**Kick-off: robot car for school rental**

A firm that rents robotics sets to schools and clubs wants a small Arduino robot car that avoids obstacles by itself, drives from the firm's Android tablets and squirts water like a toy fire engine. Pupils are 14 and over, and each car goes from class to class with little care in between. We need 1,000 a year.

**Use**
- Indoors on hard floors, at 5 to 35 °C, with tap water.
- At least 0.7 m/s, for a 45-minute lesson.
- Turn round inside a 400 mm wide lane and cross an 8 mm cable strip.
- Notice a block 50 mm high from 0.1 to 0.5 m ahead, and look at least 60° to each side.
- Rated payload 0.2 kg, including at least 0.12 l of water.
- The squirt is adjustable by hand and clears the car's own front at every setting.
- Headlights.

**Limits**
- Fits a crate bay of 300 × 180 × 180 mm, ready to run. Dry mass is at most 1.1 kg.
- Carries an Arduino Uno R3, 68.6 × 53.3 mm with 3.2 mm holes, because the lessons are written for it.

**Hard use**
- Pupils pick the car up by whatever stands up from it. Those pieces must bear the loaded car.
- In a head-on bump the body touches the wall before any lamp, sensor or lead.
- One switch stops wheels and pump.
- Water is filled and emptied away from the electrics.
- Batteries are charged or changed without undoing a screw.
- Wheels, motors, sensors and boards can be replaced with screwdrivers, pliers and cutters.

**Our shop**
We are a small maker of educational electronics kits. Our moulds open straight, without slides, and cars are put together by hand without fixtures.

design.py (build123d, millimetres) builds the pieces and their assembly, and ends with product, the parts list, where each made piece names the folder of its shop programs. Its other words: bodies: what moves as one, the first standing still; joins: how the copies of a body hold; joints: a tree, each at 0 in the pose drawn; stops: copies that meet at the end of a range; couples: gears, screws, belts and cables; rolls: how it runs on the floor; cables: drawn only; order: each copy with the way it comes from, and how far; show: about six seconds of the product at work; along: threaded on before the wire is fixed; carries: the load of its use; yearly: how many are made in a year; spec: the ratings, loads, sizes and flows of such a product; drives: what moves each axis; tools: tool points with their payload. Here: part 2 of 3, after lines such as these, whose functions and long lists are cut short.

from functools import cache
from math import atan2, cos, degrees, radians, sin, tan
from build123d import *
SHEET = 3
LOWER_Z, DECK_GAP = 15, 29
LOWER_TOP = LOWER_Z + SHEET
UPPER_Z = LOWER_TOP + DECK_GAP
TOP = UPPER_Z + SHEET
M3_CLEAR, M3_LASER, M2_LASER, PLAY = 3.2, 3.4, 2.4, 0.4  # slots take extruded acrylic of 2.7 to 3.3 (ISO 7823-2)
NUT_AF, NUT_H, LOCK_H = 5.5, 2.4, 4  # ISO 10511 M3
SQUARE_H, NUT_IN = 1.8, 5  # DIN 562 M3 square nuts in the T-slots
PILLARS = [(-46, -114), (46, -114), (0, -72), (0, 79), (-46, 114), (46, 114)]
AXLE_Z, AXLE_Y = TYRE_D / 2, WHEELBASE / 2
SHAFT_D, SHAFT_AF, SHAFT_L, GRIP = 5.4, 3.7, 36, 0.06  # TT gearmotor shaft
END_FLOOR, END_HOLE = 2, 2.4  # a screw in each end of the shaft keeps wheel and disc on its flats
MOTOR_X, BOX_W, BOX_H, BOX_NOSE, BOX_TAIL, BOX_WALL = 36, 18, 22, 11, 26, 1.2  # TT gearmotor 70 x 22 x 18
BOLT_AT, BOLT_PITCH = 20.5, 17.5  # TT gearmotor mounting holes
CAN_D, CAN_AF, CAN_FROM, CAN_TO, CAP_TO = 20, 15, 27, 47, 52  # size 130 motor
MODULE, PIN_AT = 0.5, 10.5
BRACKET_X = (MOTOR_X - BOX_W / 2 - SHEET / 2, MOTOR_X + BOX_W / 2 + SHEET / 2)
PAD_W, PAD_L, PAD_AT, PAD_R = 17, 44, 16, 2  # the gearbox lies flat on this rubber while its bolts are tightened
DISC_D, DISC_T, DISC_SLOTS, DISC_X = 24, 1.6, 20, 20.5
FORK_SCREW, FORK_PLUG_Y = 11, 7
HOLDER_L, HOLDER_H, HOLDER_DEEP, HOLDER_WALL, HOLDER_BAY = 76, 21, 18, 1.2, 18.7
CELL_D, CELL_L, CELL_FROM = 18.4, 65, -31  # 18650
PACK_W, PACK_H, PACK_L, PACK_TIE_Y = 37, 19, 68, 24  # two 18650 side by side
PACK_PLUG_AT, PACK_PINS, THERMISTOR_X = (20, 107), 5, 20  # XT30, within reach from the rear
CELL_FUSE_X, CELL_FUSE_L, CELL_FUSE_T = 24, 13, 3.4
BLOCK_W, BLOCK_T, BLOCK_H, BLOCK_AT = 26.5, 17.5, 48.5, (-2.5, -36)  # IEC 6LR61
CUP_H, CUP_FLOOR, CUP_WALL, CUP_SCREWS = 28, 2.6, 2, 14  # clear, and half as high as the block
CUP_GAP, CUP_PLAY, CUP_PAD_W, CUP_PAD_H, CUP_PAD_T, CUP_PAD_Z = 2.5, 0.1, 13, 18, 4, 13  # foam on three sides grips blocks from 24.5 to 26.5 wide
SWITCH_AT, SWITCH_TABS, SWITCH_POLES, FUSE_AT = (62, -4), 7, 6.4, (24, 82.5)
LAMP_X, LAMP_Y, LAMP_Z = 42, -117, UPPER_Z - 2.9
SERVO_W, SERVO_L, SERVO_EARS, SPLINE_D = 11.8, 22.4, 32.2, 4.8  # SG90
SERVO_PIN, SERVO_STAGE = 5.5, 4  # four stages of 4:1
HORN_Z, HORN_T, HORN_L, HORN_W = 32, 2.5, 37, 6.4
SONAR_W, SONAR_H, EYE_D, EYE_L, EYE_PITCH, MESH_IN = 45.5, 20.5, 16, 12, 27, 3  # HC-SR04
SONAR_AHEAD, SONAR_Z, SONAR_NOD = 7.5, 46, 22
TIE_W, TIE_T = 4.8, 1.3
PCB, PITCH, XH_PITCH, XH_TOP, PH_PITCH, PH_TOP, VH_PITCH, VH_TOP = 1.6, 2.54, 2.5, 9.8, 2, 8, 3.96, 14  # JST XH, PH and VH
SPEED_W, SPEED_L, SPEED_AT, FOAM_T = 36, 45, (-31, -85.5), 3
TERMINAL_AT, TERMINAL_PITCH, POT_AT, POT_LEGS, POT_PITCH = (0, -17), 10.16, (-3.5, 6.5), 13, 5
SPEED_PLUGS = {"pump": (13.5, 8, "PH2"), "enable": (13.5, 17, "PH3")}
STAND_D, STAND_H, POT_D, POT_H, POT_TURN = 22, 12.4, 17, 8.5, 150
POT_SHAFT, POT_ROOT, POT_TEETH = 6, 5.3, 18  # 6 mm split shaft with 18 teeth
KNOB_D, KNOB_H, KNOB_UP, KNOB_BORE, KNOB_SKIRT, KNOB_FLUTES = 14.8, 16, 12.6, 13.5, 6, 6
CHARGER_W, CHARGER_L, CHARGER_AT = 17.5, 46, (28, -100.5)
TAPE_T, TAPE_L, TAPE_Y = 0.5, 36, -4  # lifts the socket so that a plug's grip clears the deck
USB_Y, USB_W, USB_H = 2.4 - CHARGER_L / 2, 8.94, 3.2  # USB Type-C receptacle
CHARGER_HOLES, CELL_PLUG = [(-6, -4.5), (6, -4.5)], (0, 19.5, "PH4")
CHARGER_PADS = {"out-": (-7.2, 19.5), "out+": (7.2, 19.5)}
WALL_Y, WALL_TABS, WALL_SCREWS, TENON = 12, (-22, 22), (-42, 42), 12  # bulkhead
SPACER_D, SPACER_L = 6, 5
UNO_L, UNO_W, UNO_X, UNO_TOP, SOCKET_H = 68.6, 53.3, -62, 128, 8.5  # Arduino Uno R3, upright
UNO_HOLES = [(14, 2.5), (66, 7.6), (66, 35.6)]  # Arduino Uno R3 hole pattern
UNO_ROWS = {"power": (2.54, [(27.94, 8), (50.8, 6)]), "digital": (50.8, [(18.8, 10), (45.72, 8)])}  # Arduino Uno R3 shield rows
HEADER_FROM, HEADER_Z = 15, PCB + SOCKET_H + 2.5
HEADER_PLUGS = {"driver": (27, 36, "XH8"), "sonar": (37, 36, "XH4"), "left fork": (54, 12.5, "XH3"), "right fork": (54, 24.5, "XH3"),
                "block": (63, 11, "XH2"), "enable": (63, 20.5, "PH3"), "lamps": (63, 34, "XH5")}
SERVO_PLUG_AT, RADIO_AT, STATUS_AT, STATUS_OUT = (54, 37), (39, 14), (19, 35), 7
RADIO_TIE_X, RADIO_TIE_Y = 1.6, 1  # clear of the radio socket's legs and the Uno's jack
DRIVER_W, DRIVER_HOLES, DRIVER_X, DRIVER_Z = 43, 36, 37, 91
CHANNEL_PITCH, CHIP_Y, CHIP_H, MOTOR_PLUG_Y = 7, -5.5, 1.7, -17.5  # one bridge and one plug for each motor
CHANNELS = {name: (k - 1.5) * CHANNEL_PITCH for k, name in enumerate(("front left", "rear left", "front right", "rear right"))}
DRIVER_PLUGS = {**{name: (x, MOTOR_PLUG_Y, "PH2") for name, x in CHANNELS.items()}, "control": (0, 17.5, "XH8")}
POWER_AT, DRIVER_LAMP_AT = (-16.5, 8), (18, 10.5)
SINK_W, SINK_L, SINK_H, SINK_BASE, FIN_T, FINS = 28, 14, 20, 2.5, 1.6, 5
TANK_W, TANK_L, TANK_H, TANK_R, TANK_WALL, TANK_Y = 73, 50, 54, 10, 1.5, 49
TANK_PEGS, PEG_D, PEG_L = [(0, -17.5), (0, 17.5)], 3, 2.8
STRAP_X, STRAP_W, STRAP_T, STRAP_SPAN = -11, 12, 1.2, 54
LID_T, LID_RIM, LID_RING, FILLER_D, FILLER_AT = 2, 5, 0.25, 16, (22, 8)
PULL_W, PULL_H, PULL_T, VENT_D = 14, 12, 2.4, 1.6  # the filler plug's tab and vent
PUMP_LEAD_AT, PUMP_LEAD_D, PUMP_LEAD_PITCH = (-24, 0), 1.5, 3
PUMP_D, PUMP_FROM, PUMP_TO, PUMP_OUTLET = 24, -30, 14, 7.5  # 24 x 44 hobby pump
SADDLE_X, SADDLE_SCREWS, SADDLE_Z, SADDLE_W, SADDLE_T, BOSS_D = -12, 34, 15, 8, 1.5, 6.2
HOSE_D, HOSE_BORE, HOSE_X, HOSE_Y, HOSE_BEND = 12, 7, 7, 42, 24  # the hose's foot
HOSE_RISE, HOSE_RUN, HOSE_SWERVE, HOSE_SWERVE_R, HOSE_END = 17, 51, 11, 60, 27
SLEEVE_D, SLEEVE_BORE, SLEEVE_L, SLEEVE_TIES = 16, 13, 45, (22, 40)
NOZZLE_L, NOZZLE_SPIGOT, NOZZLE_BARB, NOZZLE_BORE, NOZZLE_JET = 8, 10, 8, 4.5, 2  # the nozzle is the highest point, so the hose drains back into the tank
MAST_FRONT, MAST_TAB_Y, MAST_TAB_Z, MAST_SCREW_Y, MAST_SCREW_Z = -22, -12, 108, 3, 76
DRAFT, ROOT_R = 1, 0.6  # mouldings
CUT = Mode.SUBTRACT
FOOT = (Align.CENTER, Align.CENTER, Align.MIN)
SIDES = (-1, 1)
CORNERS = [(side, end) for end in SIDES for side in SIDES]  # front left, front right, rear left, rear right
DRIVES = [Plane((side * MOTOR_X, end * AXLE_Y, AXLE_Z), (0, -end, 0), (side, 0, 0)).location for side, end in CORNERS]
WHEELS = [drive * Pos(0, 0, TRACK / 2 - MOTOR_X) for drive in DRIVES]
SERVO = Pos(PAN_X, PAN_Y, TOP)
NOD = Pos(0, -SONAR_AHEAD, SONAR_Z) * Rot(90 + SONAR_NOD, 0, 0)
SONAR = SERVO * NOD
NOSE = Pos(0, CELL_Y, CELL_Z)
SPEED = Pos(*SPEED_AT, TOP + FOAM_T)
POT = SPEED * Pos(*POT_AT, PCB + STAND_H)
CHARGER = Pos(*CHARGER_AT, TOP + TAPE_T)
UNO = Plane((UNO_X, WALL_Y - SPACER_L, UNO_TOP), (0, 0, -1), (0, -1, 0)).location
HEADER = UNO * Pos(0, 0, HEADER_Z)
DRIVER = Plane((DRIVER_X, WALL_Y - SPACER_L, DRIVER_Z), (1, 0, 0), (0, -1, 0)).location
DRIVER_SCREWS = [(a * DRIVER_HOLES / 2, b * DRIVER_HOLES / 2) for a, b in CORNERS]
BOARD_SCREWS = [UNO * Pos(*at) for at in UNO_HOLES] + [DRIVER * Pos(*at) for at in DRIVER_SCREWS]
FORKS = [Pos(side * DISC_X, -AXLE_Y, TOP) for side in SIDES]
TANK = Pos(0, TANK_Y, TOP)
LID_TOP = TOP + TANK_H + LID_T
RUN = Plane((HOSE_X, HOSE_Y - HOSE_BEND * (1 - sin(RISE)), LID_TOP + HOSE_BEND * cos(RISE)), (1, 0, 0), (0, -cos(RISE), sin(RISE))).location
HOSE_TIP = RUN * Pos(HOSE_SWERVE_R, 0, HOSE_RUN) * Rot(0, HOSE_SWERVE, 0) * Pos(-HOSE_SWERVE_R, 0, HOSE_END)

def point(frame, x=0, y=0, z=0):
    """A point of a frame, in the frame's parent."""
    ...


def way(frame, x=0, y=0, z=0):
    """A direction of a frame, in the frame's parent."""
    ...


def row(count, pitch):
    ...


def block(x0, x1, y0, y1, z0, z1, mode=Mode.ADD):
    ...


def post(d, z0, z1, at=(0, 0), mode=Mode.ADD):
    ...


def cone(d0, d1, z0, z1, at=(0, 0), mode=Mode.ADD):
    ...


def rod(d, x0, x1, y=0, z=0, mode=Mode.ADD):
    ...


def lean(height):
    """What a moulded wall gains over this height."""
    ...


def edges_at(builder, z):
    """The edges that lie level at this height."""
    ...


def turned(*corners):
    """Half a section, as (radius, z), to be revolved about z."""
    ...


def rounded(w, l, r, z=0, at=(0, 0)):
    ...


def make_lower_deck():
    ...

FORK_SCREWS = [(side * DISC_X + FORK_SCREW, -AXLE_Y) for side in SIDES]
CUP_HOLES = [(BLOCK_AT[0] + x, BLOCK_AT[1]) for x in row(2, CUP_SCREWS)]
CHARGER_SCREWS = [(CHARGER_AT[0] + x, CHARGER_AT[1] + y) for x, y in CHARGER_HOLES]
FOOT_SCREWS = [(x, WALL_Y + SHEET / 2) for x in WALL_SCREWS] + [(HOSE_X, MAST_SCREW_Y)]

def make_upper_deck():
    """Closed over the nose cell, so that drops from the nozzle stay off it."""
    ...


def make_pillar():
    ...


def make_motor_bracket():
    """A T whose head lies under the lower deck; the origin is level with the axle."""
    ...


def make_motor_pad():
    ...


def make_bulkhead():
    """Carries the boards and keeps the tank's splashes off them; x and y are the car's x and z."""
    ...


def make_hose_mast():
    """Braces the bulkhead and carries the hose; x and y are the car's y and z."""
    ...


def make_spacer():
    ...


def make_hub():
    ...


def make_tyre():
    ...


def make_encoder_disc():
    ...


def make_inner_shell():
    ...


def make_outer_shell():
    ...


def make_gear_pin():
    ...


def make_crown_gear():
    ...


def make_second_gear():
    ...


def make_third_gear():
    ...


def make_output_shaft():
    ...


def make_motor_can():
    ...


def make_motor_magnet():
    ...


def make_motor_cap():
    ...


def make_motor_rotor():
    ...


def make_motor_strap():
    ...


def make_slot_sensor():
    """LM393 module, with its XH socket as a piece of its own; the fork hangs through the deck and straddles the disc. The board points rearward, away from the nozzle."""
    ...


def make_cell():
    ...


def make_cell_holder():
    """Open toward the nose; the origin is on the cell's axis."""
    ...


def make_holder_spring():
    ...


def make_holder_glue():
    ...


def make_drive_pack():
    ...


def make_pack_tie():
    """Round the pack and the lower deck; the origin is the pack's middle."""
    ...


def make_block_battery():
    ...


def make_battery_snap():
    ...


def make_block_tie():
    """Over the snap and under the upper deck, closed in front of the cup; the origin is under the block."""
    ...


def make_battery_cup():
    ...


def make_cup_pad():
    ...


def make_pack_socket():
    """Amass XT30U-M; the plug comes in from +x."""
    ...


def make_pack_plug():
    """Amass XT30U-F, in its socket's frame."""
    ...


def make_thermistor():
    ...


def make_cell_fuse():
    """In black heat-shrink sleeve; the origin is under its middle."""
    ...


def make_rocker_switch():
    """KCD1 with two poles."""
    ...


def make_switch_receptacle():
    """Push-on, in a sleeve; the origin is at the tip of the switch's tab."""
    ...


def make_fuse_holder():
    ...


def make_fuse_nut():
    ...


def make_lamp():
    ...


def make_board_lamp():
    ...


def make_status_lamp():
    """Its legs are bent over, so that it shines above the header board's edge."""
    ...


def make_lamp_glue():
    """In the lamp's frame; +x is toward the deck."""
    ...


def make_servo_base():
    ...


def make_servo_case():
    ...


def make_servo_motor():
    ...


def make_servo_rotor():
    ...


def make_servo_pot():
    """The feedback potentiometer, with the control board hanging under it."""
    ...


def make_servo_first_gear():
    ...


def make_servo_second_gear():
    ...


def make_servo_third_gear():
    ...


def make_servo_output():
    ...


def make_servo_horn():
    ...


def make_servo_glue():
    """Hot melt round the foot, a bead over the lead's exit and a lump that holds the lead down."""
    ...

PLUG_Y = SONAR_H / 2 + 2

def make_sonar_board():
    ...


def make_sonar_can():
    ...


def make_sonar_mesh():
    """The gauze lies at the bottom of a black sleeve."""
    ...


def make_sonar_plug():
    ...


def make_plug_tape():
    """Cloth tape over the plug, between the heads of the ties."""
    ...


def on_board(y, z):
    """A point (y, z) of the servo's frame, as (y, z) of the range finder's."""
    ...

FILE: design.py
@cache
def make_right_head_tie():
    """Runs under the horn, bows in between the cans and closes on top of the board."""
    top, arm = SONAR_H / 2, HORN_W / 2
    bow = [(6.3, -13), (2.9, -1.5), (7.8, top - 0.8)]
    with BuildPart() as tie:
        with BuildSketch(Plane.YZ) as loop:
            with BuildLine():
                Polyline((top, -PCB / 2), (top, PCB / 2), (3, 3.4), (-5, 4.2), (-9.4, 4.2), on_board(-arm - 1.6, HORN_Z), on_board(-arm, HORN_Z - 1.4), on_board(arm - 1.4, HORN_Z - 1.4),
                         on_board(arm, HORN_Z), on_board(arm, HORN_Z + HORN_T), close=True)
            inner = make_face()
            offset(amount=TIE_T)
            add(inner, mode=CUT)
        extrude(amount=15)
        with BuildSketch():
            with BuildLine():
                left, right = [[(x + s * TIE_W / 2, y) for x, y in bow] for s in SIDES]
                ThreePointArc(*left)
                ThreePointArc(*right)
                for k, y in ((0, -25), (2, 15)):
                    Polyline(left[k], (left[k][0], y), (right[k][0], y), right[k])
            make_face()
        extrude(amount=12, both=True, mode=Mode.INTERSECT)
        with Locations(*[(0, -8.6 + k * 1.1) for k in range(4)]):  # ratchet teeth
            block(1.9, 4.9, 0, 0.5, 4.2 + TIE_T - 0.25, 8, CUT)
        with BuildPart() as head:
            block(5.2, 12.8, top + 0.2, top + 7, -4, 3)
            chamfer(head.edges().group_by(Axis.Y)[-1], 1.4)
            block(6.4, 11.6, top + 4, top + 5.3, -7, -4)  # clipped tail
    return tie.part


def make_left_head_tie():
    with BuildPart() as tie:
        add(mirror(make_right_head_tie(), Plane.YZ, mode=Mode.PRIVATE))
    return tie.part


def make_head_glue():
    """The bed of hot melt between horn and board, in the servo's frame."""
    top, low = HORN_Z + HORN_T, -SONAR_H / 2
    corners = [point(NOD, 0, y, z) for y, z in ((low + 4, -PCB / 2), (low, -PCB / 2), (low, PCB / 2))]
    with BuildPart() as glue:
        with BuildSketch(Plane.YZ.offset(-17)):
            with BuildLine():
                Polyline((-3, top), (2.6, top), *[(p.Y, p.Z) for p in corners], close=True)
            make_face()
        extrude(amount=26)
        with Locations((-16.4, -1.6, top - 0.6)):
            Sphere(3)
        add(make_servo_horn(), mode=CUT)
        add(NOD * make_sonar_board(), mode=CUT)
        block(-20, -9, -1, 1, HORN_Z, top, CUT)
        post(4.6, HORN_Z, SONAR_Z, mode=CUT)  # the horn's screw stays free
    return glue.part


# ---------------------------------------------------------------- boards and what stands on them

def make_speed_board():
    with BuildPart() as board:
        extrude(rounded(SPEED_W, SPEED_L, 1), PCB)
    return board.part


def make_foam_pad():
    with BuildPart() as pad:
        extrude(rounded(SPEED_W - 4, SPEED_L - 4, PAD_R), FOAM_T)
    return pad.part


def make_terminal_block():
    """The leads enter from +y."""
    with BuildPart() as terminal:
        block(-10.4, 10.4, -4.5, 4.5, 0, 10)
        chamfer(terminal.edges().filter_by(Axis.X).group_by(Axis.Z)[-1], 1)
        with GridLocations(TERMINAL_PITCH, 0, 2, 1):
            post(5, 8.5, 10, mode=CUT)
            block(-2.2, 2.2, -0.4, 0.4, 7.7, 9, CUT)
            block(-1.6, 1.6, 1.5, 4.5, 2, 5.5, CUT)
            block(-3.5, 3.5, -4.5, -4.1, 2, 8, CUT)
    return terminal.part


def make_pot_stand():
    r, top, wall = STAND_D / 2, POT_D / 2, 1.5
    with BuildPart() as stand:
        revolve(turned((r - wall, 0), (r, 0), (r - lean(10), 10), (top, STAND_H), (3, STAND_H), (3.1, STAND_H - wall),
                       (top - 0.6, STAND_H - wall), (r - wall - lean(9.3), 9.3)), Axis.Z)
    return stand.part


def make_pot_body():
    with BuildPart() as pot:
        post(POT_D, 0, POT_H)
        fillet(pot.edges().filter_by(GeomType.CIRCLE), 0.6)
        post(12.5, POT_H, POT_H + 0.8)
        post(7, POT_H, KNOB_UP - 0.3)  # M7 bush
        with BuildSketch(Plane.XY.offset(POT_H + 0.8)):
            RegularPolygon(5, 6, major_radius=False)
        extrude(amount=2)
        post(POT_D - 2, 1, POT_H - 1.5, mode=CUT)
        post(POT_SHAFT + 0.06, 1, KNOB_UP, mode=CUT)
        with BuildSketch(Plane.XY.offset(1)):  # end stop
            Polygon((0, 0), *[Vector(0, 8).rotate(Axis.Z, a) for a in (POT_TURN - 170, 170 - POT_TURN)][::-1], align=None)
            Circle(5, mode=CUT)
        extrude(amount=3)
        for x in row(3, POT_PITCH):  # lugs and the tinned wires that lead them down to the board, in one
            block(x - 0.6, x + 0.6, 6.2 if x else 8, POT_LEGS + 0.2, 5, 5.4)
            block(x - 0.6, x + 0.6, POT_LEGS - 0.2, POT_LEGS + 0.2, -STAND_H, 5)
    return pot.part


def knurl(tight, z):
    """The section of the potentiometer's shaft."""
    with BuildSketch(Plane.XY.offset(z)) as section:
        Polygon(*[Vector(d - tight, 0).rotate(Axis.Z, (k + step) * 360 / POT_TEETH) / 2
                  for k in range(POT_TEETH) for d, step in ((POT_ROOT, 0), (POT_ROOT, 0.25), (POT_SHAFT, 0.5), (POT_SHAFT, 0.75))], align=None)
    return section.sketch


def make_pot_shaft():
    with BuildPart() as shaft:
        post(POT_SHAFT, 1.05, KNOB_UP + KNOB_SKIRT - 1)
        extrude(knurl(0, KNOB_UP + KNOB_SKIRT - 1), KNOB_BORE - KNOB_SKIRT + 1)
        block(-0.5, 0.5, -3, 3, KNOB_UP + KNOB_SKIRT - 3, KNOB_UP + KNOB_BORE, CUT)  # the slit lets both halves spring in the knob
        post(9, 4.2, POT_H - 1.55)
        with BuildSketch(Plane.XY.offset(1.2)):  # wiper
            Polygon((0, 0), *[Vector(0, -7).rotate(Axis.Z, a) for a in (-10, 10)], align=None)
        extrude(amount=2.5)
    return shaft.part


def make_knob():
    with BuildPart() as knob:
        cone(KNOB_D, KNOB_D - 2 * lean(KNOB_H), 0, KNOB_H)
        chamfer(knob.edges().sort_by(Axis.Z)[-1], 1.2)
        with PolarLocations(KNOB_D / 2 + 2.3, KNOB_FLUTES, start_angle=30):
            cone(6.4, 6.4 + 4 * lean(KNOB_H), 0, KNOB_H, mode=CUT)
        cone(9.8, 9.8 - 2 * lean(KNOB_SKIRT), 0, KNOB_SKIRT, mode=CUT)
        fillet(edges_at(knob, KNOB_SKIRT), ROOT_R)
        extrude(knurl(0.04, KNOB_SKIRT), KNOB_BORE - KNOB_SKIRT, mode=CUT)
        cone(POT_SHAFT + 1, POT_SHAFT - 1, KNOB_SKIRT, KNOB_SKIRT + 1, mode=CUT)
        block(-0.5, 0.5, -5.5, -1, KNOB_H - 0.4, KNOB_H, CUT)  # pointer
    return knob.part


def make_charger_board():
    with BuildPart() as board:
        extrude(rounded(CHARGER_W, CHARGER_L, 1), PCB)
        with Locations(*CHARGER_PADS.values()):
            post(1, 0, PCB, mode=CUT)
        with Locations(*CHARGER_HOLES):
            post(2.2, 0, PCB, mode=CUT)
    return board.part


def make_charger_tape():
    """Hard film, sticky on both sides, in the board's frame."""
    with BuildPart() as tape:
        extrude(rounded(CHARGER_W, TAPE_L, PAD_R, at=(0, TAPE_Y)), TAPE_T)
        with Locations(*CHARGER_HOLES):
            post(M2_LASER, 0, TAPE_T, mode=CUT)
    return tape.part


def make_usb_socket():
    with BuildPart() as socket:
        with BuildSketch(Plane.XZ.offset(3.4)):
            with Locations((0, USB_H / 2)):
                RectangleRounded(USB_W, USB_H, 1.3)
        extrude(amount=-6.8)
        with BuildSketch(Plane.XZ.offset(3.4)):
            with Locations((0, USB_H / 2)):
                RectangleRounded(8.34, 2.56, 1)
                Rectangle(6.7, 0.7, mode=CUT)
        extrude(amount=-5.8, mode=CUT)
    return socket.part


def uno_pins(name):
    y, runs = UNO_ROWS[name]
    return [(first + k * PITCH, y) for first, count in runs for k in range(count)]


def make_uno_board():
    with BuildPart() as board:
        with BuildSketch():
            Polygon((0, 0), (66, 0), (66, 1.5), (UNO_L, 4), (UNO_L, 38), (66, 40.5), (66, 51.8), (64.5, UNO_W), (0, UNO_W), align=None)
            with Locations(*UNO_HOLES, (15.2, 50.8)):
                Circle(M3_CLEAR / 2, mode=CUT)
        extrude(amount=PCB)
    return board.part


def make_uno_usb():
    with BuildPart() as usb:
        block(-6.3, 9.9, 32, 44, 0, 10.9)
        block(-6.3, 3, 33.8, 42.2, 1.6, 9.3, CUT)
        block(-5.5, 3, 35.4, 40.6, 4, 7)
    return usb.part


def make_uno_jack():
    with BuildPart() as jack:
        block(-1.8, 1.6, 3.3, 12.3, 0, 10.9)
        block(1.6, 11, 3.3, 12.3, 0, 6.5)
        rod(9, 1.6, 11, 7.8, 6.4)
        rod(6.3, -1.8, 8, 7.8, 6.4, CUT)
        rod(2, -1, 8, 7.8, 6.4)
    return jack.part


def make_uno_processor():
    with BuildPart() as chip:
        block(28.5, 62.5, 12, 21, 0, 3)
        block(28.5, 62.5, 13.2, 19.8, 3, 7)
    return chip.part


def make_uno_socket(name):
    pins = uno_pins(name)
    with BuildPart() as socket:
        block(pins[0][0] - PITCH / 2, pins[-1][0] + PITCH / 2, pins[0][1] - PITCH / 2, pins[0][1] + PITCH / 2, 0, SOCKET_H)
        with Locations(*pins):
            block(-0.3, 0.3, -0.3, 0.3, 1.5, SOCKET_H, CUT)
    return socket.part


def make_pin_strip(name):
    pins = uno_pins(name)
    with BuildPart() as strip:
        block(pins[0][0] - PITCH / 2, pins[-1][0] + PITCH / 2, pins[0][1] - PITCH / 2, pins[0][1] + PITCH / 2, -2.5, 0)
        with Locations(*pins):
            block(-0.32, 0.32, -0.32, 0.32, -8.5, -2.5)
    return strip.part


def make_header_board():
    with BuildPart() as board:
        extrude(rounded(UNO_L - HEADER_FROM, UNO_W, 2, at=((UNO_L + HEADER_FROM) / 2, UNO_W / 2)), PCB)
        x, y = RADIO_AT[0] + RADIO_TIE_X, RADIO_AT[1] + RADIO_TIE_Y
        block(x - 0.1, x + 1.5, y - 1.7, y + 1.7, 0, PCB, CUT)  # slot for the radio's tie
    return board.part


def make_radio_socket():
    """Six ways, lying; the radio comes in from -x."""
    with BuildPart() as socket:
        block(-10, 0.4, -3 * PITCH, 3 * PITCH, 0, PITCH)
        for y in row(6, PITCH):
            block(-10, -3, y - 0.3, y + 0.3, 0.97, 1.57, CUT)
    return socket.part


def make_radio():
    with BuildPart() as radio:
        block(-49, -12, -8, 8, PITCH, PITCH + PCB)
        block(-48, -21, -6.5, 6.5, PITCH + PCB, PITCH + PCB + 0.8)
        block(-39, -32, -3.5, 3.5, PITCH + PCB, PITCH + PCB + 1.9)
        block(-30, -23, -4, 4, PITCH + PCB, PITCH + PCB + 1.9)
        block(-14.5, -10, -3 * PITCH, 3 * PITCH, 0.1, PITCH)
        for y in row(6, PITCH):
            block(-10, -4, y - 0.32, y + 0.32, 0.95, 1.59)
    return radio.part


def make_radio_tie():
    """Lengthwise round the radio and through the header board, in the radio's frame."""
    with BuildPart() as tie:
        with BuildSketch(Plane.XZ) as loop:
            Polygon((HEADER_FROM - RADIO_AT[0], -PCB), (RADIO_TIE_X, -PCB), (RADIO_TIE_X, PITCH), (-23, 6.1), (-39, 6.1), (-48, 5), (-49, PITCH + PCB), (-49, PITCH), align=None)
            inner = loop.sketch_local
            offset(amount=1)
            add(inner, mode=CUT)
        extrude(amount=1.25, both=True)
        block(RADIO_TIE_X, RADIO_TIE_X + 3.6, -2, 2, 0.3, 4.7)
    return tie.part


def make_servo_header():
    with BuildPart() as header:
        block(-1.5 * PITCH, 1.5 * PITCH, -PITCH / 2, PITCH / 2, 0, 2.5)
        with GridLocations(PITCH, 0, 3, 1):
            block(-0.32, 0.32, -0.32, 0.32, 2.5, 8.5)
    return header.part


def make_servo_plug():
    with BuildPart() as plug:
        block(-1.5 * PITCH, 1.5 * PITCH, -PITCH / 2, PITCH / 2, 2.5, 16.5)
        chamfer(plug.edges().filter_by(Axis.Z).group_by(Axis.Y)[0], 0.6)
        with GridLocations(PITCH, 0, 3, 1):
            block(-0.3, 0.3, -0.3, 0.3, 2.5, 9, CUT)
    return plug.part


def make_xh_socket(ways):
    half = (ways - 1) * XH_PITCH / 2
    with BuildPart() as socket:
        block(-half - 2.45, half + 2.45, -3.4, 2.35, 0, 7)
        block(-half - 1.63, half + 1.63, -2.58, 1.53, 1.8, 7, CUT)
        for side in SIDES:  # keyways
            block(side * half - 0.6, side * half + 0.6, 1.5, 2.35, 3, 7, CUT)
    return socket.part


def make_xh_plug(ways):
    half = (ways - 1) * XH_PITCH / 2
    with BuildPart() as plug:
        block(-half - 1.65, half + 1.65, -2.6, 1.55, 1.8, XH_TOP)
        block(-half - 2.4, half + 2.4, -2.6, 1.55, XH_TOP - 1, XH_TOP)
        for side in SIDES:  # keys
            block(side * half - 0.5, side * half + 0.5, 1.5, 2.3, 3.2, XH_TOP)
    return plug.part


def make_ph_socket(ways):
    half = (ways - 1) * PH_PITCH / 2
    with BuildPart() as socket:
        block(-half - 1.95, half + 1.95, -2.8, 1.7, 0, 6)
        block(-half - 1.43, half + 1.43, -2.28, 1.18, 1.5, 6, CUT)
        block(-half + 0.4, half - 0.4, 1.1, 1.7, 2.5, 6, CUT)  # keyway
    return socket.part


def make_ph_plug(ways):
    half = (ways - 1) * PH_PITCH / 2
    with BuildPart() as plug:
        block(-half - 1.45, half + 1.45, -2.3, 1.2, 1.5, PH_TOP)
        block(-half - 1.9, half + 1.9, -2.3, 1.2, PH_TOP - 1, PH_TOP)
        block(-half + 0.5, half - 0.5, 1.1, 1.65, 2.7, PH_TOP)  # key
    return plug.part


def make_vh_socket():
    with BuildPart() as socket:
        block(-3.9, 3.9, -4.6, 3.6, 0, 3.2)
        block(-2.7, 2.7, 2.4, 3.6, 3.2, 9.4)
        with GridLocations(VH_PITCH, 0, 2, 1):
            block(-0.57, 0.57, -0.57, 0.57, 3.2, 10.9)
    return socket.part


def make_vh_plug():
    with BuildPart() as plug:
        block(-3.9, 3.9, -3.6, 2.4, 3.2, VH_TOP)
        with GridLocations(VH_PITCH, 0, 2, 1):
            block(-0.55, 0.55, -0.55, 0.55, 3.2, 11.2, CUT)
    return plug.part


def make_driver_board():
    with BuildPart() as board:
        extrude(rounded(DRIVER_W, DRIVER_W, 2), PCB)
        with Locations(*DRIVER_SCREWS):
            post(M3_CLEAR, 0, PCB, mode=CUT)
        for x in row(2, VH_PITCH):
            post(1.7, 0, PCB, (POWER_AT[0] + x, POWER_AT[1]), CUT)
    return board.part


def make_bridge_chip():
    with BuildPart() as chip:
        block(-1.95, 1.95, -2.45, 2.45, 0, CHIP_H)
        with GridLocations(0, 1.27, 1, 4):
            block(-3, 3, -0.2, 0.2, 0, 0.3)
    return chip.part


def make_heat_sink():
    with BuildPart() as sink:
        block(-SINK_W / 2, SINK_W / 2, -SINK_L / 2, SINK_L / 2, 0, SINK_BASE)
        with GridLocations((SINK_W - FIN_T) / (FINS - 1), 0, FINS, 1):
            Box(FIN_T, SINK_L, SINK_H, align=FOOT)
    return sink.part


# ---------------------------------------------------------------- water

PUMP_Z = TANK_WALL + PUMP_D / 2
SADDLE_BOSSES = [(SADDLE_X, y) for y in row(2, SADDLE_SCREWS)]
SADDLE_SINK = SADDLE_Z - PUMP_Z + 0.3  # its arch is 0.3 lower than the pump


def make_tank():
    with BuildPart() as tank:
        extrude(rounded(TANK_W, TANK_L, TANK_R), TANK_H, taper=-DRAFT)
        extrude(rounded(TANK_W - 2 * TANK_WALL, TANK_L - 2 * TANK_WALL, TANK_R - TANK_WALL, TANK_WALL), TANK_H, taper=-DRAFT, mode=CUT)
        with Locations(*SADDLE_BOSSES):  # blind bosses for the saddle's screws
            cone(BOSS_D + 2 * lean(SADDLE_Z), BOSS_D, TANK_WALL, SADDLE_Z)
        fillet(edges_at(tank, TANK_WALL), ROOT_R)
        fillet(edges_at(tank, 0), ROOT_R + TANK_WALL)
        with Locations(*SADDLE_BOSSES):
            cone(2.05, 2.3, SADDLE_Z - 12.5, SADDLE_Z, mode=CUT)
        with Locations(*TANK_PEGS):
            cone(PEG_D - 2 * lean(PEG_L), PEG_D, -PEG_L, 0)
        chamfer(edges_at(tank, -PEG_L), 0.5)
    return tank.part


def make_tank_lid():
    """Soft, so that it seals in the tank, on the hose and on the pump's leads. The origin is on the tank's rim."""
    grown, inner = lean(TANK_H), lean(TANK_H - TANK_WALL) - TANK_WALL + 0.1
    hose = (HOSE_X, HOSE_Y - TANK_Y)
    outline = lambda out, z=0: rounded(TANK_W + 2 * out, TANK_L + 2 * out, TANK_R + out, z)
    with BuildPart() as lid:
        loft([outline(inner + out, z) for out, z in ((-0.5, -LID_RIM), (LID_RING - 0.05, -3.4), (LID_RING - 0.05, -2.8), (-0.05, -2.2), (0, 0))], ruled=True)  # rim with its sealing ring
        extrude(outline(inner - 1.5), -LID_RIM, taper=-DRAFT, mode=CUT)
        extrude(outline(grown + 1), LID_T)
        for d, at in ((HOSE_D - 0.6, hose), (FILLER_D, FILLER_AT)):
            cone(d + 2.8, d + 3, -3, 0, at)
            cone(d, d + 2 * lean(3 + LID_T), -3, LID_T, at, CUT)
        extrude(rounded(4, PUMP_LEAD_PITCH + 4, 1.9, at=PUMP_LEAD_AT), -2, taper=DRAFT)
        fillet(lid.faces().filter_by(Plane.XY).filter_by_position(Axis.Z, -0.1, 0.1).sort_by(SortBy.AREA)[-1].edges(), ROOT_R)
        fillet(lid.faces().sort_by(Axis.Z)[-1].outer_wire().edges(), ROOT_R)
        with Locations(PUMP_LEAD_AT), GridLocations(0, PUMP_LEAD_PITCH, 1, 2):  # the pump's leads are drawn through before their plug is clipped on
            post(PUMP_LEAD_D - 0.2, -2, LID_T, mode=CUT)
    return lid.part


def make_filler_plug():
    """The origin is on top of the lid; the barb catches under the lid's collar, and the small hole vents the tank."""
    r, flange = FILLER_D / 2, 1.8
    with BuildPart() as plug:
        revolve(turned((0, 0), (r - 1.4, 0), (r - 1.3, -7), (r - 0.5, -7), (r + 0.3, -5.6), (r + 0.1, -5), (r + 0.19, 0), (r + 3, 0), (r + 2.9, flange), (0, flange)), Axis.Z)
        extrude(rounded(PULL_W, PULL_T, 1, flange), PULL_H, taper=DRAFT)
        fillet([e for e in edges_at(plug, flange) if e.bounding_box().size.Y < r], ROOT_R)
        post(VENT_D, 0, flange, (0, r / 2), CUT)
    return plug.part


def make_tank_strap():
    """Over the lid and under the upper deck, closed on the tank's back; the origin is under the tank."""
    with BuildPart() as strap:
        with BuildSketch(Plane.YZ) as loop:
            with Locations((0, (TANK_H + LID_T - SHEET) / 2)):
                Rectangle(STRAP_SPAN, TANK_H + LID_T + SHEET)
            inner = loop.sketch_local
            offset(amount=STRAP_T)
            add(inner, mode=CUT)
        extrude(amount=STRAP_W / 2, both=True)
        block(-STRAP_W / 2, STRAP_W / 2, STRAP_SPAN / 2, STRAP_SPAN / 2 + 2 * STRAP_T, 8, TANK_H - 4)
    return strap.part


def make_pump_saddle():
    """The origin is between its feet."""
    with BuildPart() as saddle:
        with BuildSketch(Plane.XZ) as section:
            with Locations((0, -SADDLE_SINK)):
                Circle(PUMP_D / 2 + SADDLE_T)
            Rectangle(2 * SADDLE_SCREWS, 2 * SADDLE_T)
            fillet([v for v in section.vertices() if v.Y > 0 and abs(v.X) < PUMP_D], ROOT_R)
            with Locations((0, -SADDLE_SINK)):
                Circle(PUMP_D / 2, mode=CUT)
        extrude(amount=SADDLE_W, both=True)
        extrude(rounded(SADDLE_SCREWS + SADDLE_W, SADDLE_W, 3), PUMP_D, taper=DRAFT, mode=Mode.INTERSECT)
        with GridLocations(SADDLE_SCREWS, 0, 2, 1):
            post(M3_CLEAR, 0, SADDLE_T, mode=CUT)
    return saddle.part


def make_pump():
    outlet = (HOSE_X, HOSE_Y - TANK_Y)
    with BuildPart() as pump:
        rod(PUMP_D, PUMP_FROM, PUMP_TO, 0, PUMP_Z)
        fillet(pump.edges().filter_by(GeomType.CIRCLE), 1.5)
        rod(7, PUMP_TO, PUMP_TO + 5, 0, PUMP_Z)
        post(PUMP_OUTLET, PUMP_Z, PUMP_Z + 23, outlet)
        chamfer(pump.edges().sort_by(Axis.Z)[-1], 0.7)
        rod(19, HOSE_X - 3.5, HOSE_X + 4, 0, PUMP_Z, CUT)  # impeller room, inlet and outlet
        rod(5, HOSE_X, PUMP_TO + 5, 0, PUMP_Z, CUT)
        post(5, PUMP_Z, PUMP_Z + 23, outlet, CUT)
    return pump.part


def make_hose():
    foot = Vector(HOSE_X, HOSE_Y, TOP + PUMP_Z + 13)
    with BuildPart() as hose:
        with BuildLine():
            riser = Line(foot, (HOSE_X, HOSE_Y, LID_TOP))
            TangentArc(riser @ 1, RUN.position, tangent=(0, 0, 1))
            run = Line(RUN.position, point(RUN, z=HOSE_RUN))
            swerve = TangentArc(run @ 1, point(HOSE_TIP, z=-HOSE_END), tangent=run % 1)
            Line(swerve @ 1, HOSE_TIP.position)
        with BuildSketch(Plane(foot)):
            Circle(HOSE_D / 2)
            Circle(HOSE_BORE / 2, mode=CUT)
        sweep()
    return hose.part


def make_hose_sleeve():
    with BuildPart() as sleeve:
        post(SLEEVE_D, 0, SLEEVE_L)
        post(SLEEVE_BORE, 0, SLEEVE_L, mode=CUT)
    return sleeve.part


def make_sleeve_tie():
    """Round the sleeve and through the mast; the origin is on the hose's axis."""
    low = -SLEEVE_D / 2 - 4
    with BuildPart() as tie:
        with BuildSketch() as loop:
            Circle(SLEEVE_D / 2)
            Polygon((-2.5, low), (2.5, low), (6.9, -4), (-6.9, -4), align=None)
            inner = loop.sketch_local
            offset(amount=1)
            add(inner, mode=CUT)
        extrude(amount=1.25, both=True)
        block(-SLEEVE_D / 2 - 3.6, -SLEEVE_D / 2, -2, 2, -2.2, 2.2)
    return tie.part


def make_nozzle():
    """The origin is at the hose's end."""
    r, neck, tip = HOSE_D / 2, HOSE_BORE / 2, NOZZLE_L - 3
    with BuildPart() as nozzle:
        with BuildSketch(Plane.XZ):
            with BuildLine():
                Polyline((r - 3, NOZZLE_L), (0, NOZZLE_L), (0, -NOZZLE_SPIGOT), (neck - 0.5, -NOZZLE_SPIGOT), (NOZZLE_BARB / 2, 3 - NOZZLE_SPIGOT), (NOZZLE_BARB / 2, 0), (r, 0), (r, tip))
                TangentArc((r, tip), (r - 3, NOZZLE_L), tangent=(0, 1))
            make_face()
        revolve(axis=Axis.Z)
        post(NOZZLE_JET, 0, NOZZLE_L, mode=CUT)
        post(NOZZLE_BORE, -NOZZLE_SPIGOT, 3, mode=CUT)
        cone(NOZZLE_BORE, 0, 3, 3 + NOZZLE_BORE / 2 / tan(radians(59)), mode=CUT)
    return nozzle.part


# ---------------------------------------------------------------- standard fasteners

def make_pan_screw(length, d=3, head=5.6, height=2.4):
    with BuildPart() as screw:
        post(head, 0, height)
        fillet(screw.edges().sort_by(Axis.Z)[-1], height / 2)
        post(d, -length, 0)
        with PolarLocations(0, 2, angular_range=180):
            block(-d / 2, d / 2, -d / 9, d / 9, height * 0.4, height, CUT)
    return screw.part


def make_tapping_screw(d, length, head, height):
    with BuildPart() as screw:
        add(make_pan_screw(length - 0.8 * d, d, head, height))
        cone(0.2 * d, d, -length, 0.8 * d - length)
    return screw.part


def make_countersunk_screw():
    with BuildPart() as screw:
        cone(3, 6.72, -1.86, 0)
        post(3, -12, 0)
        with BuildSketch():
            RegularPolygon(1, 6, major_radius=False)
        extrude(amount=-1.2, mode=CUT)
    return screw.part


def make_slotted_screw(length):
    """ISO 1580 M3"""
    with BuildPart() as screw:
        post(5.6, 0, 1.8)
        fillet(screw.edges().sort_by(Axis.Z)[-1], 0.9)
        post(3, -length, 0)
        block(-3, 3, -0.4, 0.4, 1.1, 1.8, CUT)
    return screw.part


def make_lock_nut():
    with BuildPart() as nut:
        add(make_nut(3, NUT_AF, NUT_H))
        cone(5.2, 4.4, NUT_H, LOCK_H)
        post(3, 0, LOCK_H, mode=CUT)
    return nut.part


def make_square_nut():
    with BuildPart() as nut:
        Box(NUT_AF, NUT_AF, SQUARE_H, align=FOOT)
        post(3, 0, SQUARE_H, mode=CUT)
    return nut.part


def make_nut(d, across, height):
    with BuildPart() as nut:
        with BuildSketch():
            RegularPolygon(across / 2, 6, major_radius=False)
            Circle(d / 2, mode=CUT)
        extrude(amount=height)
    return nut.part


# ---------------------------------------------------------------- places of plugs and switches

TURN, OVER = Rot(0, 0, 90), Rot(180, 0, 0)
PLUGS = {name: (HEADER * Pos(x, y, PCB) * TURN, kind) for name, (x, y, kind) in HEADER_PLUGS.items()}
PLUGS |= {name: (DRIVER * Pos(x, y, PCB), kind) for name, (x, y, kind) in DRIVER_PLUGS.items()}
PLUGS |= {"speed " + name: (SPEED * Pos(x, y, PCB) * TURN, kind) for name, (x, y, kind) in SPEED_PLUGS.items()}
PLUGS |= {name: (fork * Pos(0, FORK_PLUG_Y, PCB), "XH3") for name, fork in zip(("left sensor", "right sensor"), FORKS)}
PLUGS["cell"] = (CHARGER * Pos(*CELL_PLUG[:2], PCB), CELL_PLUG[2])
XH_WAYS, PH_WAYS = (2, 3, 4, 5, 8), (2, 3, 4)
POWER = DRIVER * Pos(*POWER_AT, PCB)
SERVO_PLUG = HEADER * Pos(*SERVO_PLUG_AT, PCB) * TURN
RADIO = HEADER * Pos(*RADIO_AT, PCB)
TERMINAL = SPEED * Pos(*TERMINAL_AT, PCB)
SWITCH = Pos(*SWITCH_AT, TOP) * TURN
CHARGER_TAB = SWITCH * Pos(-SWITCH_TABS / 2, -SWITCH_POLES / 2, -17.1)
LAMPS = [Plane((side * LAMP_X, LAMP_Y, LAMP_Z), (0, 0, 1), (0, -1, 0)).location for side in SIDES]
PACK = Pos(0, 0, LOWER_TOP + PACK_H / 2)
PACK_PLUG = Pos(*PACK_PLUG_AT, UPPER_Z)
THERMISTOR = NOSE * Pos(THERMISTOR_X, CELL_D / 2 + HOLDER_WALL)
CELL_FUSE = NOSE * Pos(CELL_FUSE_X, 3, HOLDER_H / 2)
BLOCK = Pos(*BLOCK_AT, TOP + CUP_FLOOR)
CUP_PADS = [BLOCK * Rot(0, 0, turn) * Pos(0, across / 2 + CUP_GAP + lean(CUP_PAD_Z), CUP_PAD_Z) * Rot(90 - DRAFT, 0, 0) for turn, across in ((-90, BLOCK_W), (90, BLOCK_W), (0, BLOCK_T))]
MOTOR_BOLTS = [drive * Pos(BOLT_AT, y) for drive in DRIVES for y in row(2, BOLT_PITCH)]
FOOT_FRAMES = [Pos(*at, UPPER_Z) * Rot(0, 0, turn) * OVER for at, turn in zip(FOOT_SCREWS, (90, 90, 0))]
FOOT_FRAMES += [Plane((HOSE_X, WALL_Y + SHEET, MAST_SCREW_Z), (1, 0, 0), (0, 1, 0)).location]


def sockets(kind):
    return [frame for frame, each in PLUGS.values() if each == kind]


def piece_name(half, kind):
    """half: Socket or Plug. The PH sizes are the small ones."""
    return f"{half} {kind[2:]}" if kind.startswith("XH") else f"Small {half.lower()} {kind[2:]}"

if __name__ == "__main__":
    pillar, bracket, pad, hub, tyre, disc = make_pillar(), make_motor_bracket(), make_motor_pad(), make_hub(), make_tyre(), make_encoder_disc()
    inner_shell, outer_shell = make_inner_shell(), make_outer_shell()
    pin, crown, second, third, shaft = make_gear_pin(), make_crown_gear(), make_second_gear(), make_third_gear(), make_output_shaft()
    can, magnet, cap, rotor, strap = make_motor_can(), make_motor_magnet(), make_motor_cap(), make_motor_rotor(), make_motor_strap()
    screw = {length: make_pan_screw(length) for length in (10, 12, 16)}
    socket = {f"XH{ways}": make_xh_socket(ways) for ways in XH_WAYS} | {f"PH{ways}": make_ph_socket(ways) for ways in PH_WAYS}
    plug = {f"XH{ways}": make_xh_plug(ways) for ways in XH_WAYS} | {f"PH{ways}": make_ph_plug(ways) for ways in PH_WAYS}
    nut, sunk, slotted, spacer, chip = make_lock_nut(), make_countersunk_screw(), make_slotted_screw(30), make_spacer(), make_bridge_chip()
    tapper, shaft_screw = make_tapping_screw(2.9, 13, 5.5, 2.4), make_tapping_screw(2.2, 9.5, 4.2, 1.8)
    pack_tie, sleeve_tie, eye, mesh = make_pack_tie(), make_sleeve_tie(), make_sonar_can(), make_sonar_mesh()
    lamp, lamp_glue, sensor, cup_pad = make_lamp(), make_lamp_glue(), make_slot_sensor(), make_cup_pad()
    square_nut, small_screw, small_nut = make_square_nut(), make_pan_screw(8, 2, 4, 1.6), make_nut(2, 4, 1.6)
    assembly = Compound(children=[
        Pos(0, 0, LOWER_Z) * make_lower_deck(),  # Lower deck-1
        Pos(0, 0, UPPER_Z) * make_upper_deck(),  # Upper deck-1
        *[Pos(*at, LOWER_TOP) * TURN * pillar for at in PILLARS],  # Pillar
        *[frame * screw[10] for frame in [Pos(*at, LOWER_Z) * OVER for at in PILLARS] + [Pos(*at, TOP) for at in PILLARS]],  # Deck screw
        *[Plane((side * x - SHEET / 2, end * (AXLE_Y - BOLT_AT), AXLE_Z), (0, 1, 0), (1, 0, 0)).location * bracket for side, end in CORNERS for x in BRACKET_X],  # Motor bracket
        *[Pos(side * MOTOR_X, end * (AXLE_Y - PAD_AT), LOWER_TOP) * pad for side, end in CORNERS],  # Motor pad
        *[bolt * Pos(0, 0, BOX_W / 2 + SHEET) * slotted for bolt in MOTOR_BOLTS],  # Motor screw
        *[bolt * Pos(0, 0, -BOX_W / 2 - SHEET) * OVER * nut for bolt in MOTOR_BOLTS],  # Motor nut
        *[drive * OVER * inner_shell for drive in DRIVES],  # Inner shell
        *[drive * outer_shell for drive in DRIVES],  # Outer shell
        *[drive * Pos(PIN_AT, 0) * pin for drive in DRIVES],  # Gear pin
        *[drive * Pos(PIN_AT, 0) * crown for drive in DRIVES],  # Crown gear
        *[drive * second for drive in DRIVES],  # Second gear
        *[drive * Pos(PIN_AT, 0) * third for drive in DRIVES],  # Third gear
        *[drive * shaft for drive in DRIVES],  # Output shaft
        *[drive * can for drive in DRIVES],  # Motor can
        *[drive * half * magnet for drive in DRIVES for half in (Pos(), OVER)],  # Motor magnet
        *[drive * cap for drive in DRIVES],  # Motor cap
        *[drive * rotor for drive in DRIVES],  # Motor rotor
        *[drive * strap for drive in DRIVES],  # Motor strap
        *[drive * Pos(0, 0, DISC_X - MOTOR_X) * disc for drive in DRIVES],  # Encoder disc
        *[drive * OVER * Pos(0, 0, SHAFT_L / 2 + END_FLOOR) * shaft_screw for drive in DRIVES],  # Disc screw
        *[wheel * hub for wheel in WHEELS],  # Hub
        *[drive * Pos(0, 0, SHAFT_L / 2 + END_FLOOR) * shaft_screw for drive in DRIVES],  # Wheel screw
        *[wheel * tyre for wheel in WHEELS],  # Tyre
        *[fork * sensor for fork in FORKS],  # Slot sensor
        *[Pos(*at, UPPER_Z) * OVER * screw[10] for at in FORK_SCREWS],  # Sensor screw
        *[frame * nut for frame in [Pos(*at, TOP + PCB) for at in FORK_SCREWS] + [Pos(*at, UPPER_Z) * TURN * OVER for at in CUP_HOLES]],  # Deck nut
        PACK * make_drive_pack(),  # Drive pack-1
        *[PACK * Pos(0, y) * pack_tie for y in row(2, 2 * PACK_TIE_Y)],  # Pack tie
        PACK_PLUG * make_pack_socket(),  # Pack socket-1
        PACK_PLUG * make_pack_plug(),  # Pack plug-1
        THERMISTOR * make_thermistor(),  # Cell thermistor-1
        CELL_FUSE * make_cell_fuse(),  # Cell fuse-1
        NOSE * make_holder_glue(),  # Holder glue-1
        NOSE * make_cell_holder(),  # Cell holder-1
        NOSE * Pos(1.5 - HOLDER_L / 2, 0) * Rot(0, 90, 0) * make_holder_spring(),  # Holder spring-1
        NOSE * Pos(CELL_FROM, 0, (CELL_D - HOLDER_BAY) / 2) * Rot(0, 90, 0) * make_cell(),  # Nose cell-1
        Pos(*BLOCK_AT, TOP) * make_battery_cup(),  # Battery cup-1
        *[Pos(*at, TOP + CUP_FLOOR - 0.09) * sunk for at in CUP_HOLES],  # Cup screw
        *[frame * cup_pad for frame in CUP_PADS],  # Cup pad
        BLOCK * make_block_battery(),  # Block battery-1
        BLOCK * Pos(0, 0, BLOCK_H) * make_battery_snap(),  # Battery snap-1
        BLOCK * make_block_tie(),  # Block tie-1
        SWITCH * make_rocker_switch(),  # Rocker switch-1
        CHARGER_TAB * make_switch_receptacle(),  # Switch receptacle-1
        Pos(*FUSE_AT, TOP) * make_fuse_holder(),  # Fuse holder-1
        Pos(*FUSE_AT, UPPER_Z) * OVER * make_fuse_nut(),  # Fuse nut-1
        *[frame * lamp for frame in LAMPS],  # Headlight
        *[frame * lamp_glue for frame in LAMPS],  # Lamp glue
        SERVO * make_servo_base(),  # Servo base-1
        SERVO * make_servo_case(),  # Servo case-1
        SERVO * make_servo_motor(),  # Servo motor-1
        SERVO * Pos(0, 2 * SERVO_PIN) * make_servo_rotor(),  # Servo rotor-1
        SERVO * make_servo_pot(),  # Servo pot-1
        SERVO * Pos(0, SERVO_PIN) * make_servo_first_gear(),  # Servo first gear-1
        SERVO * make_servo_second_gear(),  # Servo second gear-1
        SERVO * Pos(0, SERVO_PIN) * make_servo_third_gear(),  # Servo third gear-1
        SERVO * make_servo_output(),  # Servo output-1
        SERVO * make_servo_glue(),  # Servo glue-1
        SERVO * make_servo_horn(),  # Servo horn-1
        SERVO * Pos(0, 0, HORN_Z + 0.8) * make_pan_screw(5, 2, 4, 1.6),  # Horn screw-1
        SERVO * make_head_glue(),  # Head glue-1
        SONAR * make_sonar_board(),  # Sonar board-1
        *[SONAR * Pos(x, 0, PCB / 2) * eye for x in row(2, EYE_PITCH)],  # Sonar can
        *[SONAR * Pos(x, 0, PCB / 2) * Rot(0, 0, turn) * mesh for x, turn in zip(row(2, EYE_PITCH), (0, 45))],  # Sonar mesh
        SONAR * make_sonar_plug(),  # Sonar plug-1
        SONAR * make_plug_tape(),  # Plug tape-1
        SONAR * make_left_head_tie(),  # Left head tie-1
        SONAR * make_right_head_tie(),  # Right head tie-1
        Pos(*SPEED_AT, TOP) * make_foam_pad(),  # Foam pad-1
        SPEED * make_speed_board(),  # Speed board-1
        TERMINAL * make_terminal_block(),  # Terminal block-1
        SPEED * Pos(*POT_AT, PCB) * make_pot_stand(),  # Pot stand-1
        POT * make_pot_body(),  # Pot body-1
        POT * make_pot_shaft(),  # Pot shaft-1
        POT * Pos(0, 0, KNOB_UP) * make_knob(),  # Knob-1
        CHARGER * Pos(0, 0, -TAPE_T) * make_charger_tape(),  # Charger tape-1
        CHARGER * make_charger_board(),  # Charger board-1
        CHARGER * Pos(0, USB_Y, PCB) * make_usb_socket(),  # USB socket-1
        *[CHARGER * Pos(*at, PCB) * small_screw for at in CHARGER_HOLES],  # Charger screw
        *[Pos(*at, UPPER_Z) * OVER * small_nut for at in CHARGER_SCREWS],  # Charger nut
        Plane((0, WALL_Y + SHEET, 0), (1, 0, 0), (0, -1, 0)).location * make_bulkhead(),  # Bulkhead-1
        Plane((HOSE_X - SHEET / 2, 0, 0), (0, 1, 0), (1, 0, 0)).location * make_hose_mast(),  # Hose mast-1
        *[frame * screw[12] for frame in FOOT_FRAMES],  # Bulkhead screw
        *[frame * Pos(0, 0, -SHEET - NUT_IN) * OVER * square_nut for frame in FOOT_FRAMES],  # Bulkhead nut
        *[frame * OVER * spacer for frame in BOARD_SCREWS],  # Spacer
        *[frame * Pos(0, 0, PCB) * screw[16] for frame in BOARD_SCREWS],  # Board screw
        *[frame * Pos(0, 0, -SPACER_L - SHEET) * OVER * nut for frame in BOARD_SCREWS],  # Board nut
        UNO * make_uno_board(),  # Uno board-1
        UNO * Pos(0, 0, PCB) * make_uno_usb(),  # Uno USB-1
        UNO * Pos(0, 0, PCB) * make_uno_jack(),  # Uno jack-1
        UNO * Pos(0, 0, PCB) * make_uno_processor(),  # Uno processor-1
        UNO * Pos(0, 0, PCB) * make_uno_socket("power"),  # Uno power socket-1
        UNO * Pos(0, 0, PCB) * make_uno_socket("digital"),  # Uno digital socket-1
        HEADER * make_header_board(),  # Header board-1
        HEADER * make_pin_strip("power"),  # Power pins-1
        HEADER * make_pin_strip("digital"),  # Digital pins-1
        RADIO * make_radio_socket(),  # Radio socket-1
        RADIO * make_radio(),  # Radio-1
        RADIO * Pos(0, RADIO_TIE_Y) * make_radio_tie(),  # Radio tie-1
        SERVO_PLUG * make_servo_header(),  # Servo header-1
        SERVO_PLUG * make_servo_plug(),  # Servo plug-1
        HEADER * Pos(*STATUS_AT, PCB) * make_status_lamp(),  # Status lamp-1
        DRIVER * Pos(*DRIVER_LAMP_AT, PCB) * make_board_lamp(),  # Drive lamp-1
        DRIVER * make_driver_board(),  # Driver board-1
        *[DRIVER * Pos(x, CHIP_Y, PCB) * TURN * chip for x in CHANNELS.values()],  # Bridge chip
        DRIVER * Pos(0, CHIP_Y, PCB + CHIP_H) * make_heat_sink(),  # Heat sink-1
        POWER * make_vh_socket(),  # Power socket-1
        POWER * make_vh_plug(),  # Power plug-1
        *[frame * socket["XH2"] for frame in sockets("XH2")],  # Socket 2
        *[frame * socket["XH3"] for frame in sockets("XH3")],  # Socket 3
        *[frame * socket["XH4"] for frame in sockets("XH4")],  # Socket 4
        *[frame * socket["XH5"] for frame in sockets("XH5")],  # Socket 5
        *[frame * socket["XH8"] for frame in sockets("XH8")],  # Socket 8
        *[frame * socket["PH2"] for frame in sockets("PH2")],  # Small socket 2
        *[frame * socket["PH3"] for frame in sockets("PH3")],  # Small socket 3
        *[frame * socket["PH4"] for frame in sockets("PH4")],  # Small socket 4
        *[frame * plug["XH2"] for frame in sockets("XH2")],  # Plug 2
        *[frame * plug["XH3"] for frame in sockets("XH3")],  # Plug 3
        *[frame * plug["XH4"] for frame in sockets("XH4")],  # Plug 4
        *[frame * plug["XH5"] for frame in sockets("XH5")],  # Plug 5
        *[frame * plug["XH8"] for frame in sockets("XH8")],  # Plug 8
        *[frame * plug["PH2"] for frame in sockets("PH2")],  # Small plug 2
        *[frame * plug["PH3"] for frame in sockets("PH3")],  # Small plug 3
        *[frame * plug["PH4"] for frame in sockets("PH4")],  # Small plug 4
        TANK * make_tank(),  # Tank-1
        TANK * Pos(STRAP_X, 0) * make_tank_strap(),  # Tank strap-1
        TANK * make_pump(),  # Pump-1
        TANK * Pos(SADDLE_X, 0, SADDLE_Z) * TURN * make_pump_saddle(),  # Pump saddle-1
        *[TANK * Pos(*at, SADDLE_Z + SADDLE_T) * tapper for at in SADDLE_BOSSES],  # Pump screw
        TANK * Pos(0, 0, TANK_H) * make_tank_lid(),  # Tank lid-1
        TANK * Pos(*FILLER_AT, TANK_H + LID_T) * make_filler_plug(),  # Filler plug-1
        make_hose(),  # Hose-1
        RUN * Pos(0, 0, HOSE_RUN - SLEEVE_L) * make_hose_sleeve(),  # Hose sleeve-1
        *[RUN * Pos(0, 0, along) * sleeve_tie for along in SLEEVE_TIES],  # Sleeve tie
        HOSE_TIP * make_nozzle(),  # Nozzle-1
    ])


# ---------------------------------------------------------------- wiring

def wire(colour, d, corners, start_on="frame"):
    """One wire along a line of corners, each of them rounded as widely as its legs allow."""
    legs = [b - a for a, b in zip(corners, corners[1:])]
    room = [leg.length / (1 if k in (0, len(legs) - 1) else 2) for k, leg in enumerate(legs)]
    marks = [(corners[0], legs[0])]
    for k in range(1, len(legs)):
        back = min(room[k - 1], room[k], 18)
        marks += [(corners[k] - legs[k - 1].normalized() * back, legs[k - 1]), (corners[k] + legs[k].normalized() * back, legs[k])]
    marks.append((corners[-1], legs[-1]))
    marks = [mark for mark, after in zip(marks[1:], marks[2:]) if (after[0] - mark[0]).length > 1.5 and (mark[0] - corners[0]).length > 1.5]
    if start_on != "frame":  # a free span that follows the head
        marks = [mark for mark in marks if (mark[0] - corners[0]).length > 25]
    marks = [(corners[0], legs[0]), *marks, (corners[-1], legs[-1])]
    return {"d": d, "finish": colour + " plastic",
            "through": [[start_on if k == 0 else "frame", [round(v, 2) for v in at], [round(v, 3) for v in heading.normalized()]] for k, (at, heading) in enumerate(marks)]}


def loom(colours, d, start, course, end, start_on="frame"):
    """Wires that leave their terminals, run as a ribbon along one course and fan out again. An end is (terminals, the way out)."""
    colours, course = colours.split(), [Vector(at) for at in course]
    first, last = [sum(terminals, Vector()) / len(terminals) + out for terminals, out in (start, end)]
    legs = [leg.normalized() for leg in (start[1], *[b - a for a, b in zip([first, *course], [*course, last])], -end[1])]

    def carried(twist):
        """The ribbon's width at each corner, and where it arrives."""
        across, mitres = start[0][-1] - start[0][0], []
        across = (across - legs[0] * across.dot(legs[0])).normalized()
        for k, (leg, following) in enumerate(zip(legs, legs[1:])):
            across, normal = across.rotate(Axis((0, 0, 0), leg), twist if k else 0), (leg + following).normalized()
            mitres.append(across - leg * across.dot(normal) / leg.dot(normal))
            across -= normal * 2 * across.dot(normal)
        return mitres[1:-1], across

    widths = [Vector()] * len(course)
    if len(colours) > 1:
        arrives, wanted = carried(0)[1], end[0][-1] - end[0][0]
        widths = carried(degrees(atan2(arrives.cross(wanted).dot(legs[-1]), arrives.dot(wanted))) / (len(course) + 1))[0]
    return [wire(colour, d, [a, a + start[1], *[at + width * aside for at, width in zip(course, widths)], b + end[1], b], start_on)
            for colour, a, b, aside in zip(colours, start[0], end[0], row(len(colours), d + 0.3))]


def ends(frame, places, out):
    return [point(frame, *at) for at in places], way(frame, *out)


def plugged(name, first=0, last=None, out=6, step=1):
    frame, kind = PLUGS[name]
    pitch, top = (XH_PITCH, XH_TOP) if kind.startswith("XH") else (PH_PITCH, PH_TOP)
    return ends(frame, [(x, -0.5, top) for x in row(int(kind[2:]), pitch)[first:last:step]], (0, 0, out))


def motor_lugs(k):
    return ends(DRIVES[k], [(CAN_TO + 2.5, y, -CAN_AF / 2 - 1.5) for y in row(2, 10)], (0, 0, -5))


def switch_tab(pole, end):
    """Pole -1 breaks the pump's supply, pole 1 the drive pack's."""
    return ends(SWITCH, [(end * SWITCH_TABS / 2, pole * SWITCH_POLES / 2, -17.1)], (0, 0, -9 + 2 * pole))


def charger_pads(*names):
    return ends(CHARGER, [(*CHARGER_PADS[name], 0) for name in names], (0, 0, -8))


def socket_cup(side):
    """Plus is toward the nose."""
    return ends(PACK_PLUG, [(-14, side * PACK_PINS / 2, -2.6)], (-7, 0, 0))


def fuse_lug(z):
    return ends(Pos(*FUSE_AT, TOP), [(0, -5.6, z)], (-8, -2.5, 0))


def cell_fuse(side):
    return ends(CELL_FUSE, [(side * CELL_FUSE_L / 2, 0, CELL_FUSE_T / 2)], (side * 5, 0, 0))


def power_pin(x):
    return ends(POWER, [(x * VH_PITCH / 2, -0.6, VH_TOP)], (0, 0, 7))


def terminal(side):
    return ends(TERMINAL, [(side * TERMINAL_PITCH / 2, 1.5, 3.7)], (0, 7.2 - side * 0.8, 0))


def holder_lug(side):
    return ends(NOSE, [(side * (HOLDER_L / 2 + 0.7), 0, 3)], (side * 2.5, 0, 10))


def lamp_legs(k):
    return ends(LAMPS[k], [(x, 0, -4) for x in row(2, 2.5)], (0, (2 * k - 1) * 1.2, -6))


# Rails. One two-pole rocker is main switch and stop: it breaks the drive pack and the pump's supply, and the block battery follows.
#   7.4 V, 6.7 A peak: drive pack > XT30 plug > 7.5 A fuse > first pole of the rocker > power plug of the driver board, 18 AWG.
#     The pack is unplugged at the rear and charged through its XT30 from a two-cell charger; its own board balances the cells and reads their thermistor.
#   5 V, 2 A: step-down converter on the driver board > control loom > header board > pan servo (0.36 A stalled), range finder, radio, slot sensors and headlights (0.13 A).
#   9 V, 55 mA: alkaline block > 0.5 A fuse, diode and MOSFET on the header board, which conducts while the 5 V are there > VIN of the Uno, and nothing else.
#   3.7 V, 0.3 A: nose cell > 1.1 A resettable fuse on the holder > plug of the charger board (USB-C, protection, thermistor, diode against a reversed cell)
#     > second pole of the rocker > terminal block of the speed board > pump.
# Loads
#   Wheel motors: one DRV8251A each (4.5 V and up), which limits at 1.6 A, the motor's stall current at 6 V, and a 0.75 A resettable fuse that opens in a long stall.
#     Left pair from D5 and D6, right pair from D3 and D11; their currents come back on A2 and A3. A skid turn takes about 1 A a motor, 0.05 N m, and 0.45 W a bridge.
#     All four stalled, a pack at 7.4 V sags to 6.3 V and still gives 1.4 A and 0.07 N m a wheel.
#   Pan servo: D9. Range finder: A0 and A1. Slot sensors: D2 and D4. Radio: D7 and D8. Headlights: MOSFET on D12. Pump: 555 and MOSFET, enabled by D10.
SIGNAL, LEAD, HEAVY = 1.1, 1.3, 1.8
PACK_LEADS = ends(PACK, [(x, PACK_L / 2, -4) for x in (10.5, 8)], (0, 8, 0))
PLUG_CUPS = ends(PACK_PLUG, [(8.4, y, -2.6) for y in row(2, PACK_PINS)], (9, 0, 0))
SNAP_LEADS = ends(BLOCK, [(-12.4, y, BLOCK_H + 1) for y in row(2, 2)], (-9, 0, 0))
SERVO_LEAD = ends(SERVO, [(0, -SERVO_W / 2 - 0.55, z) for z in (1.5, 2.7, 3.9)], (-7.6, -2, 0))
SONAR_PINS = ends(SONAR, [(-x, PLUG_Y, -15) for x in row(4, PITCH)], (0, 0, -9))  # upside down, so that VCC is on the right
THERMISTOR_LEADS = ends(THERMISTOR, [(x, 1, 2.5) for x in row(2, 1.2)], (0, 1, 5))
PUMP_LEADS = ends(TANK, [(PUMP_LEAD_AT[0], PUMP_LEAD_AT[1] + y, PUMP_Z + PUMP_D / 2) for y in row(2, PUMP_LEAD_PITCH)], (0, 0, 52))
cables = [
    *loom("red black", LEAD, motor_lugs(0), [(-18, -12, 42), (5, -14, 40), (19, -19, 44), (20, -17, 61)], plugged("front left")),
    *loom("red black", LEAD, motor_lugs(2), [(-18, 4, 42), (1, -8, 40), (20, -15, 40), (24, -15, 54), (33, -18, 62)], plugged("rear left")),
    *loom("red black", LEAD, motor_lugs(1), [(21.5, -19, 36), (23, -22, 55), (38, -20, 62)], plugged("front right")),
    *loom("blue green", LEAD, motor_lugs(3), [(22, -3, 40), (24, -11, 43), (25, -11, 55), (46, -16, 60)], plugged("rear right")),
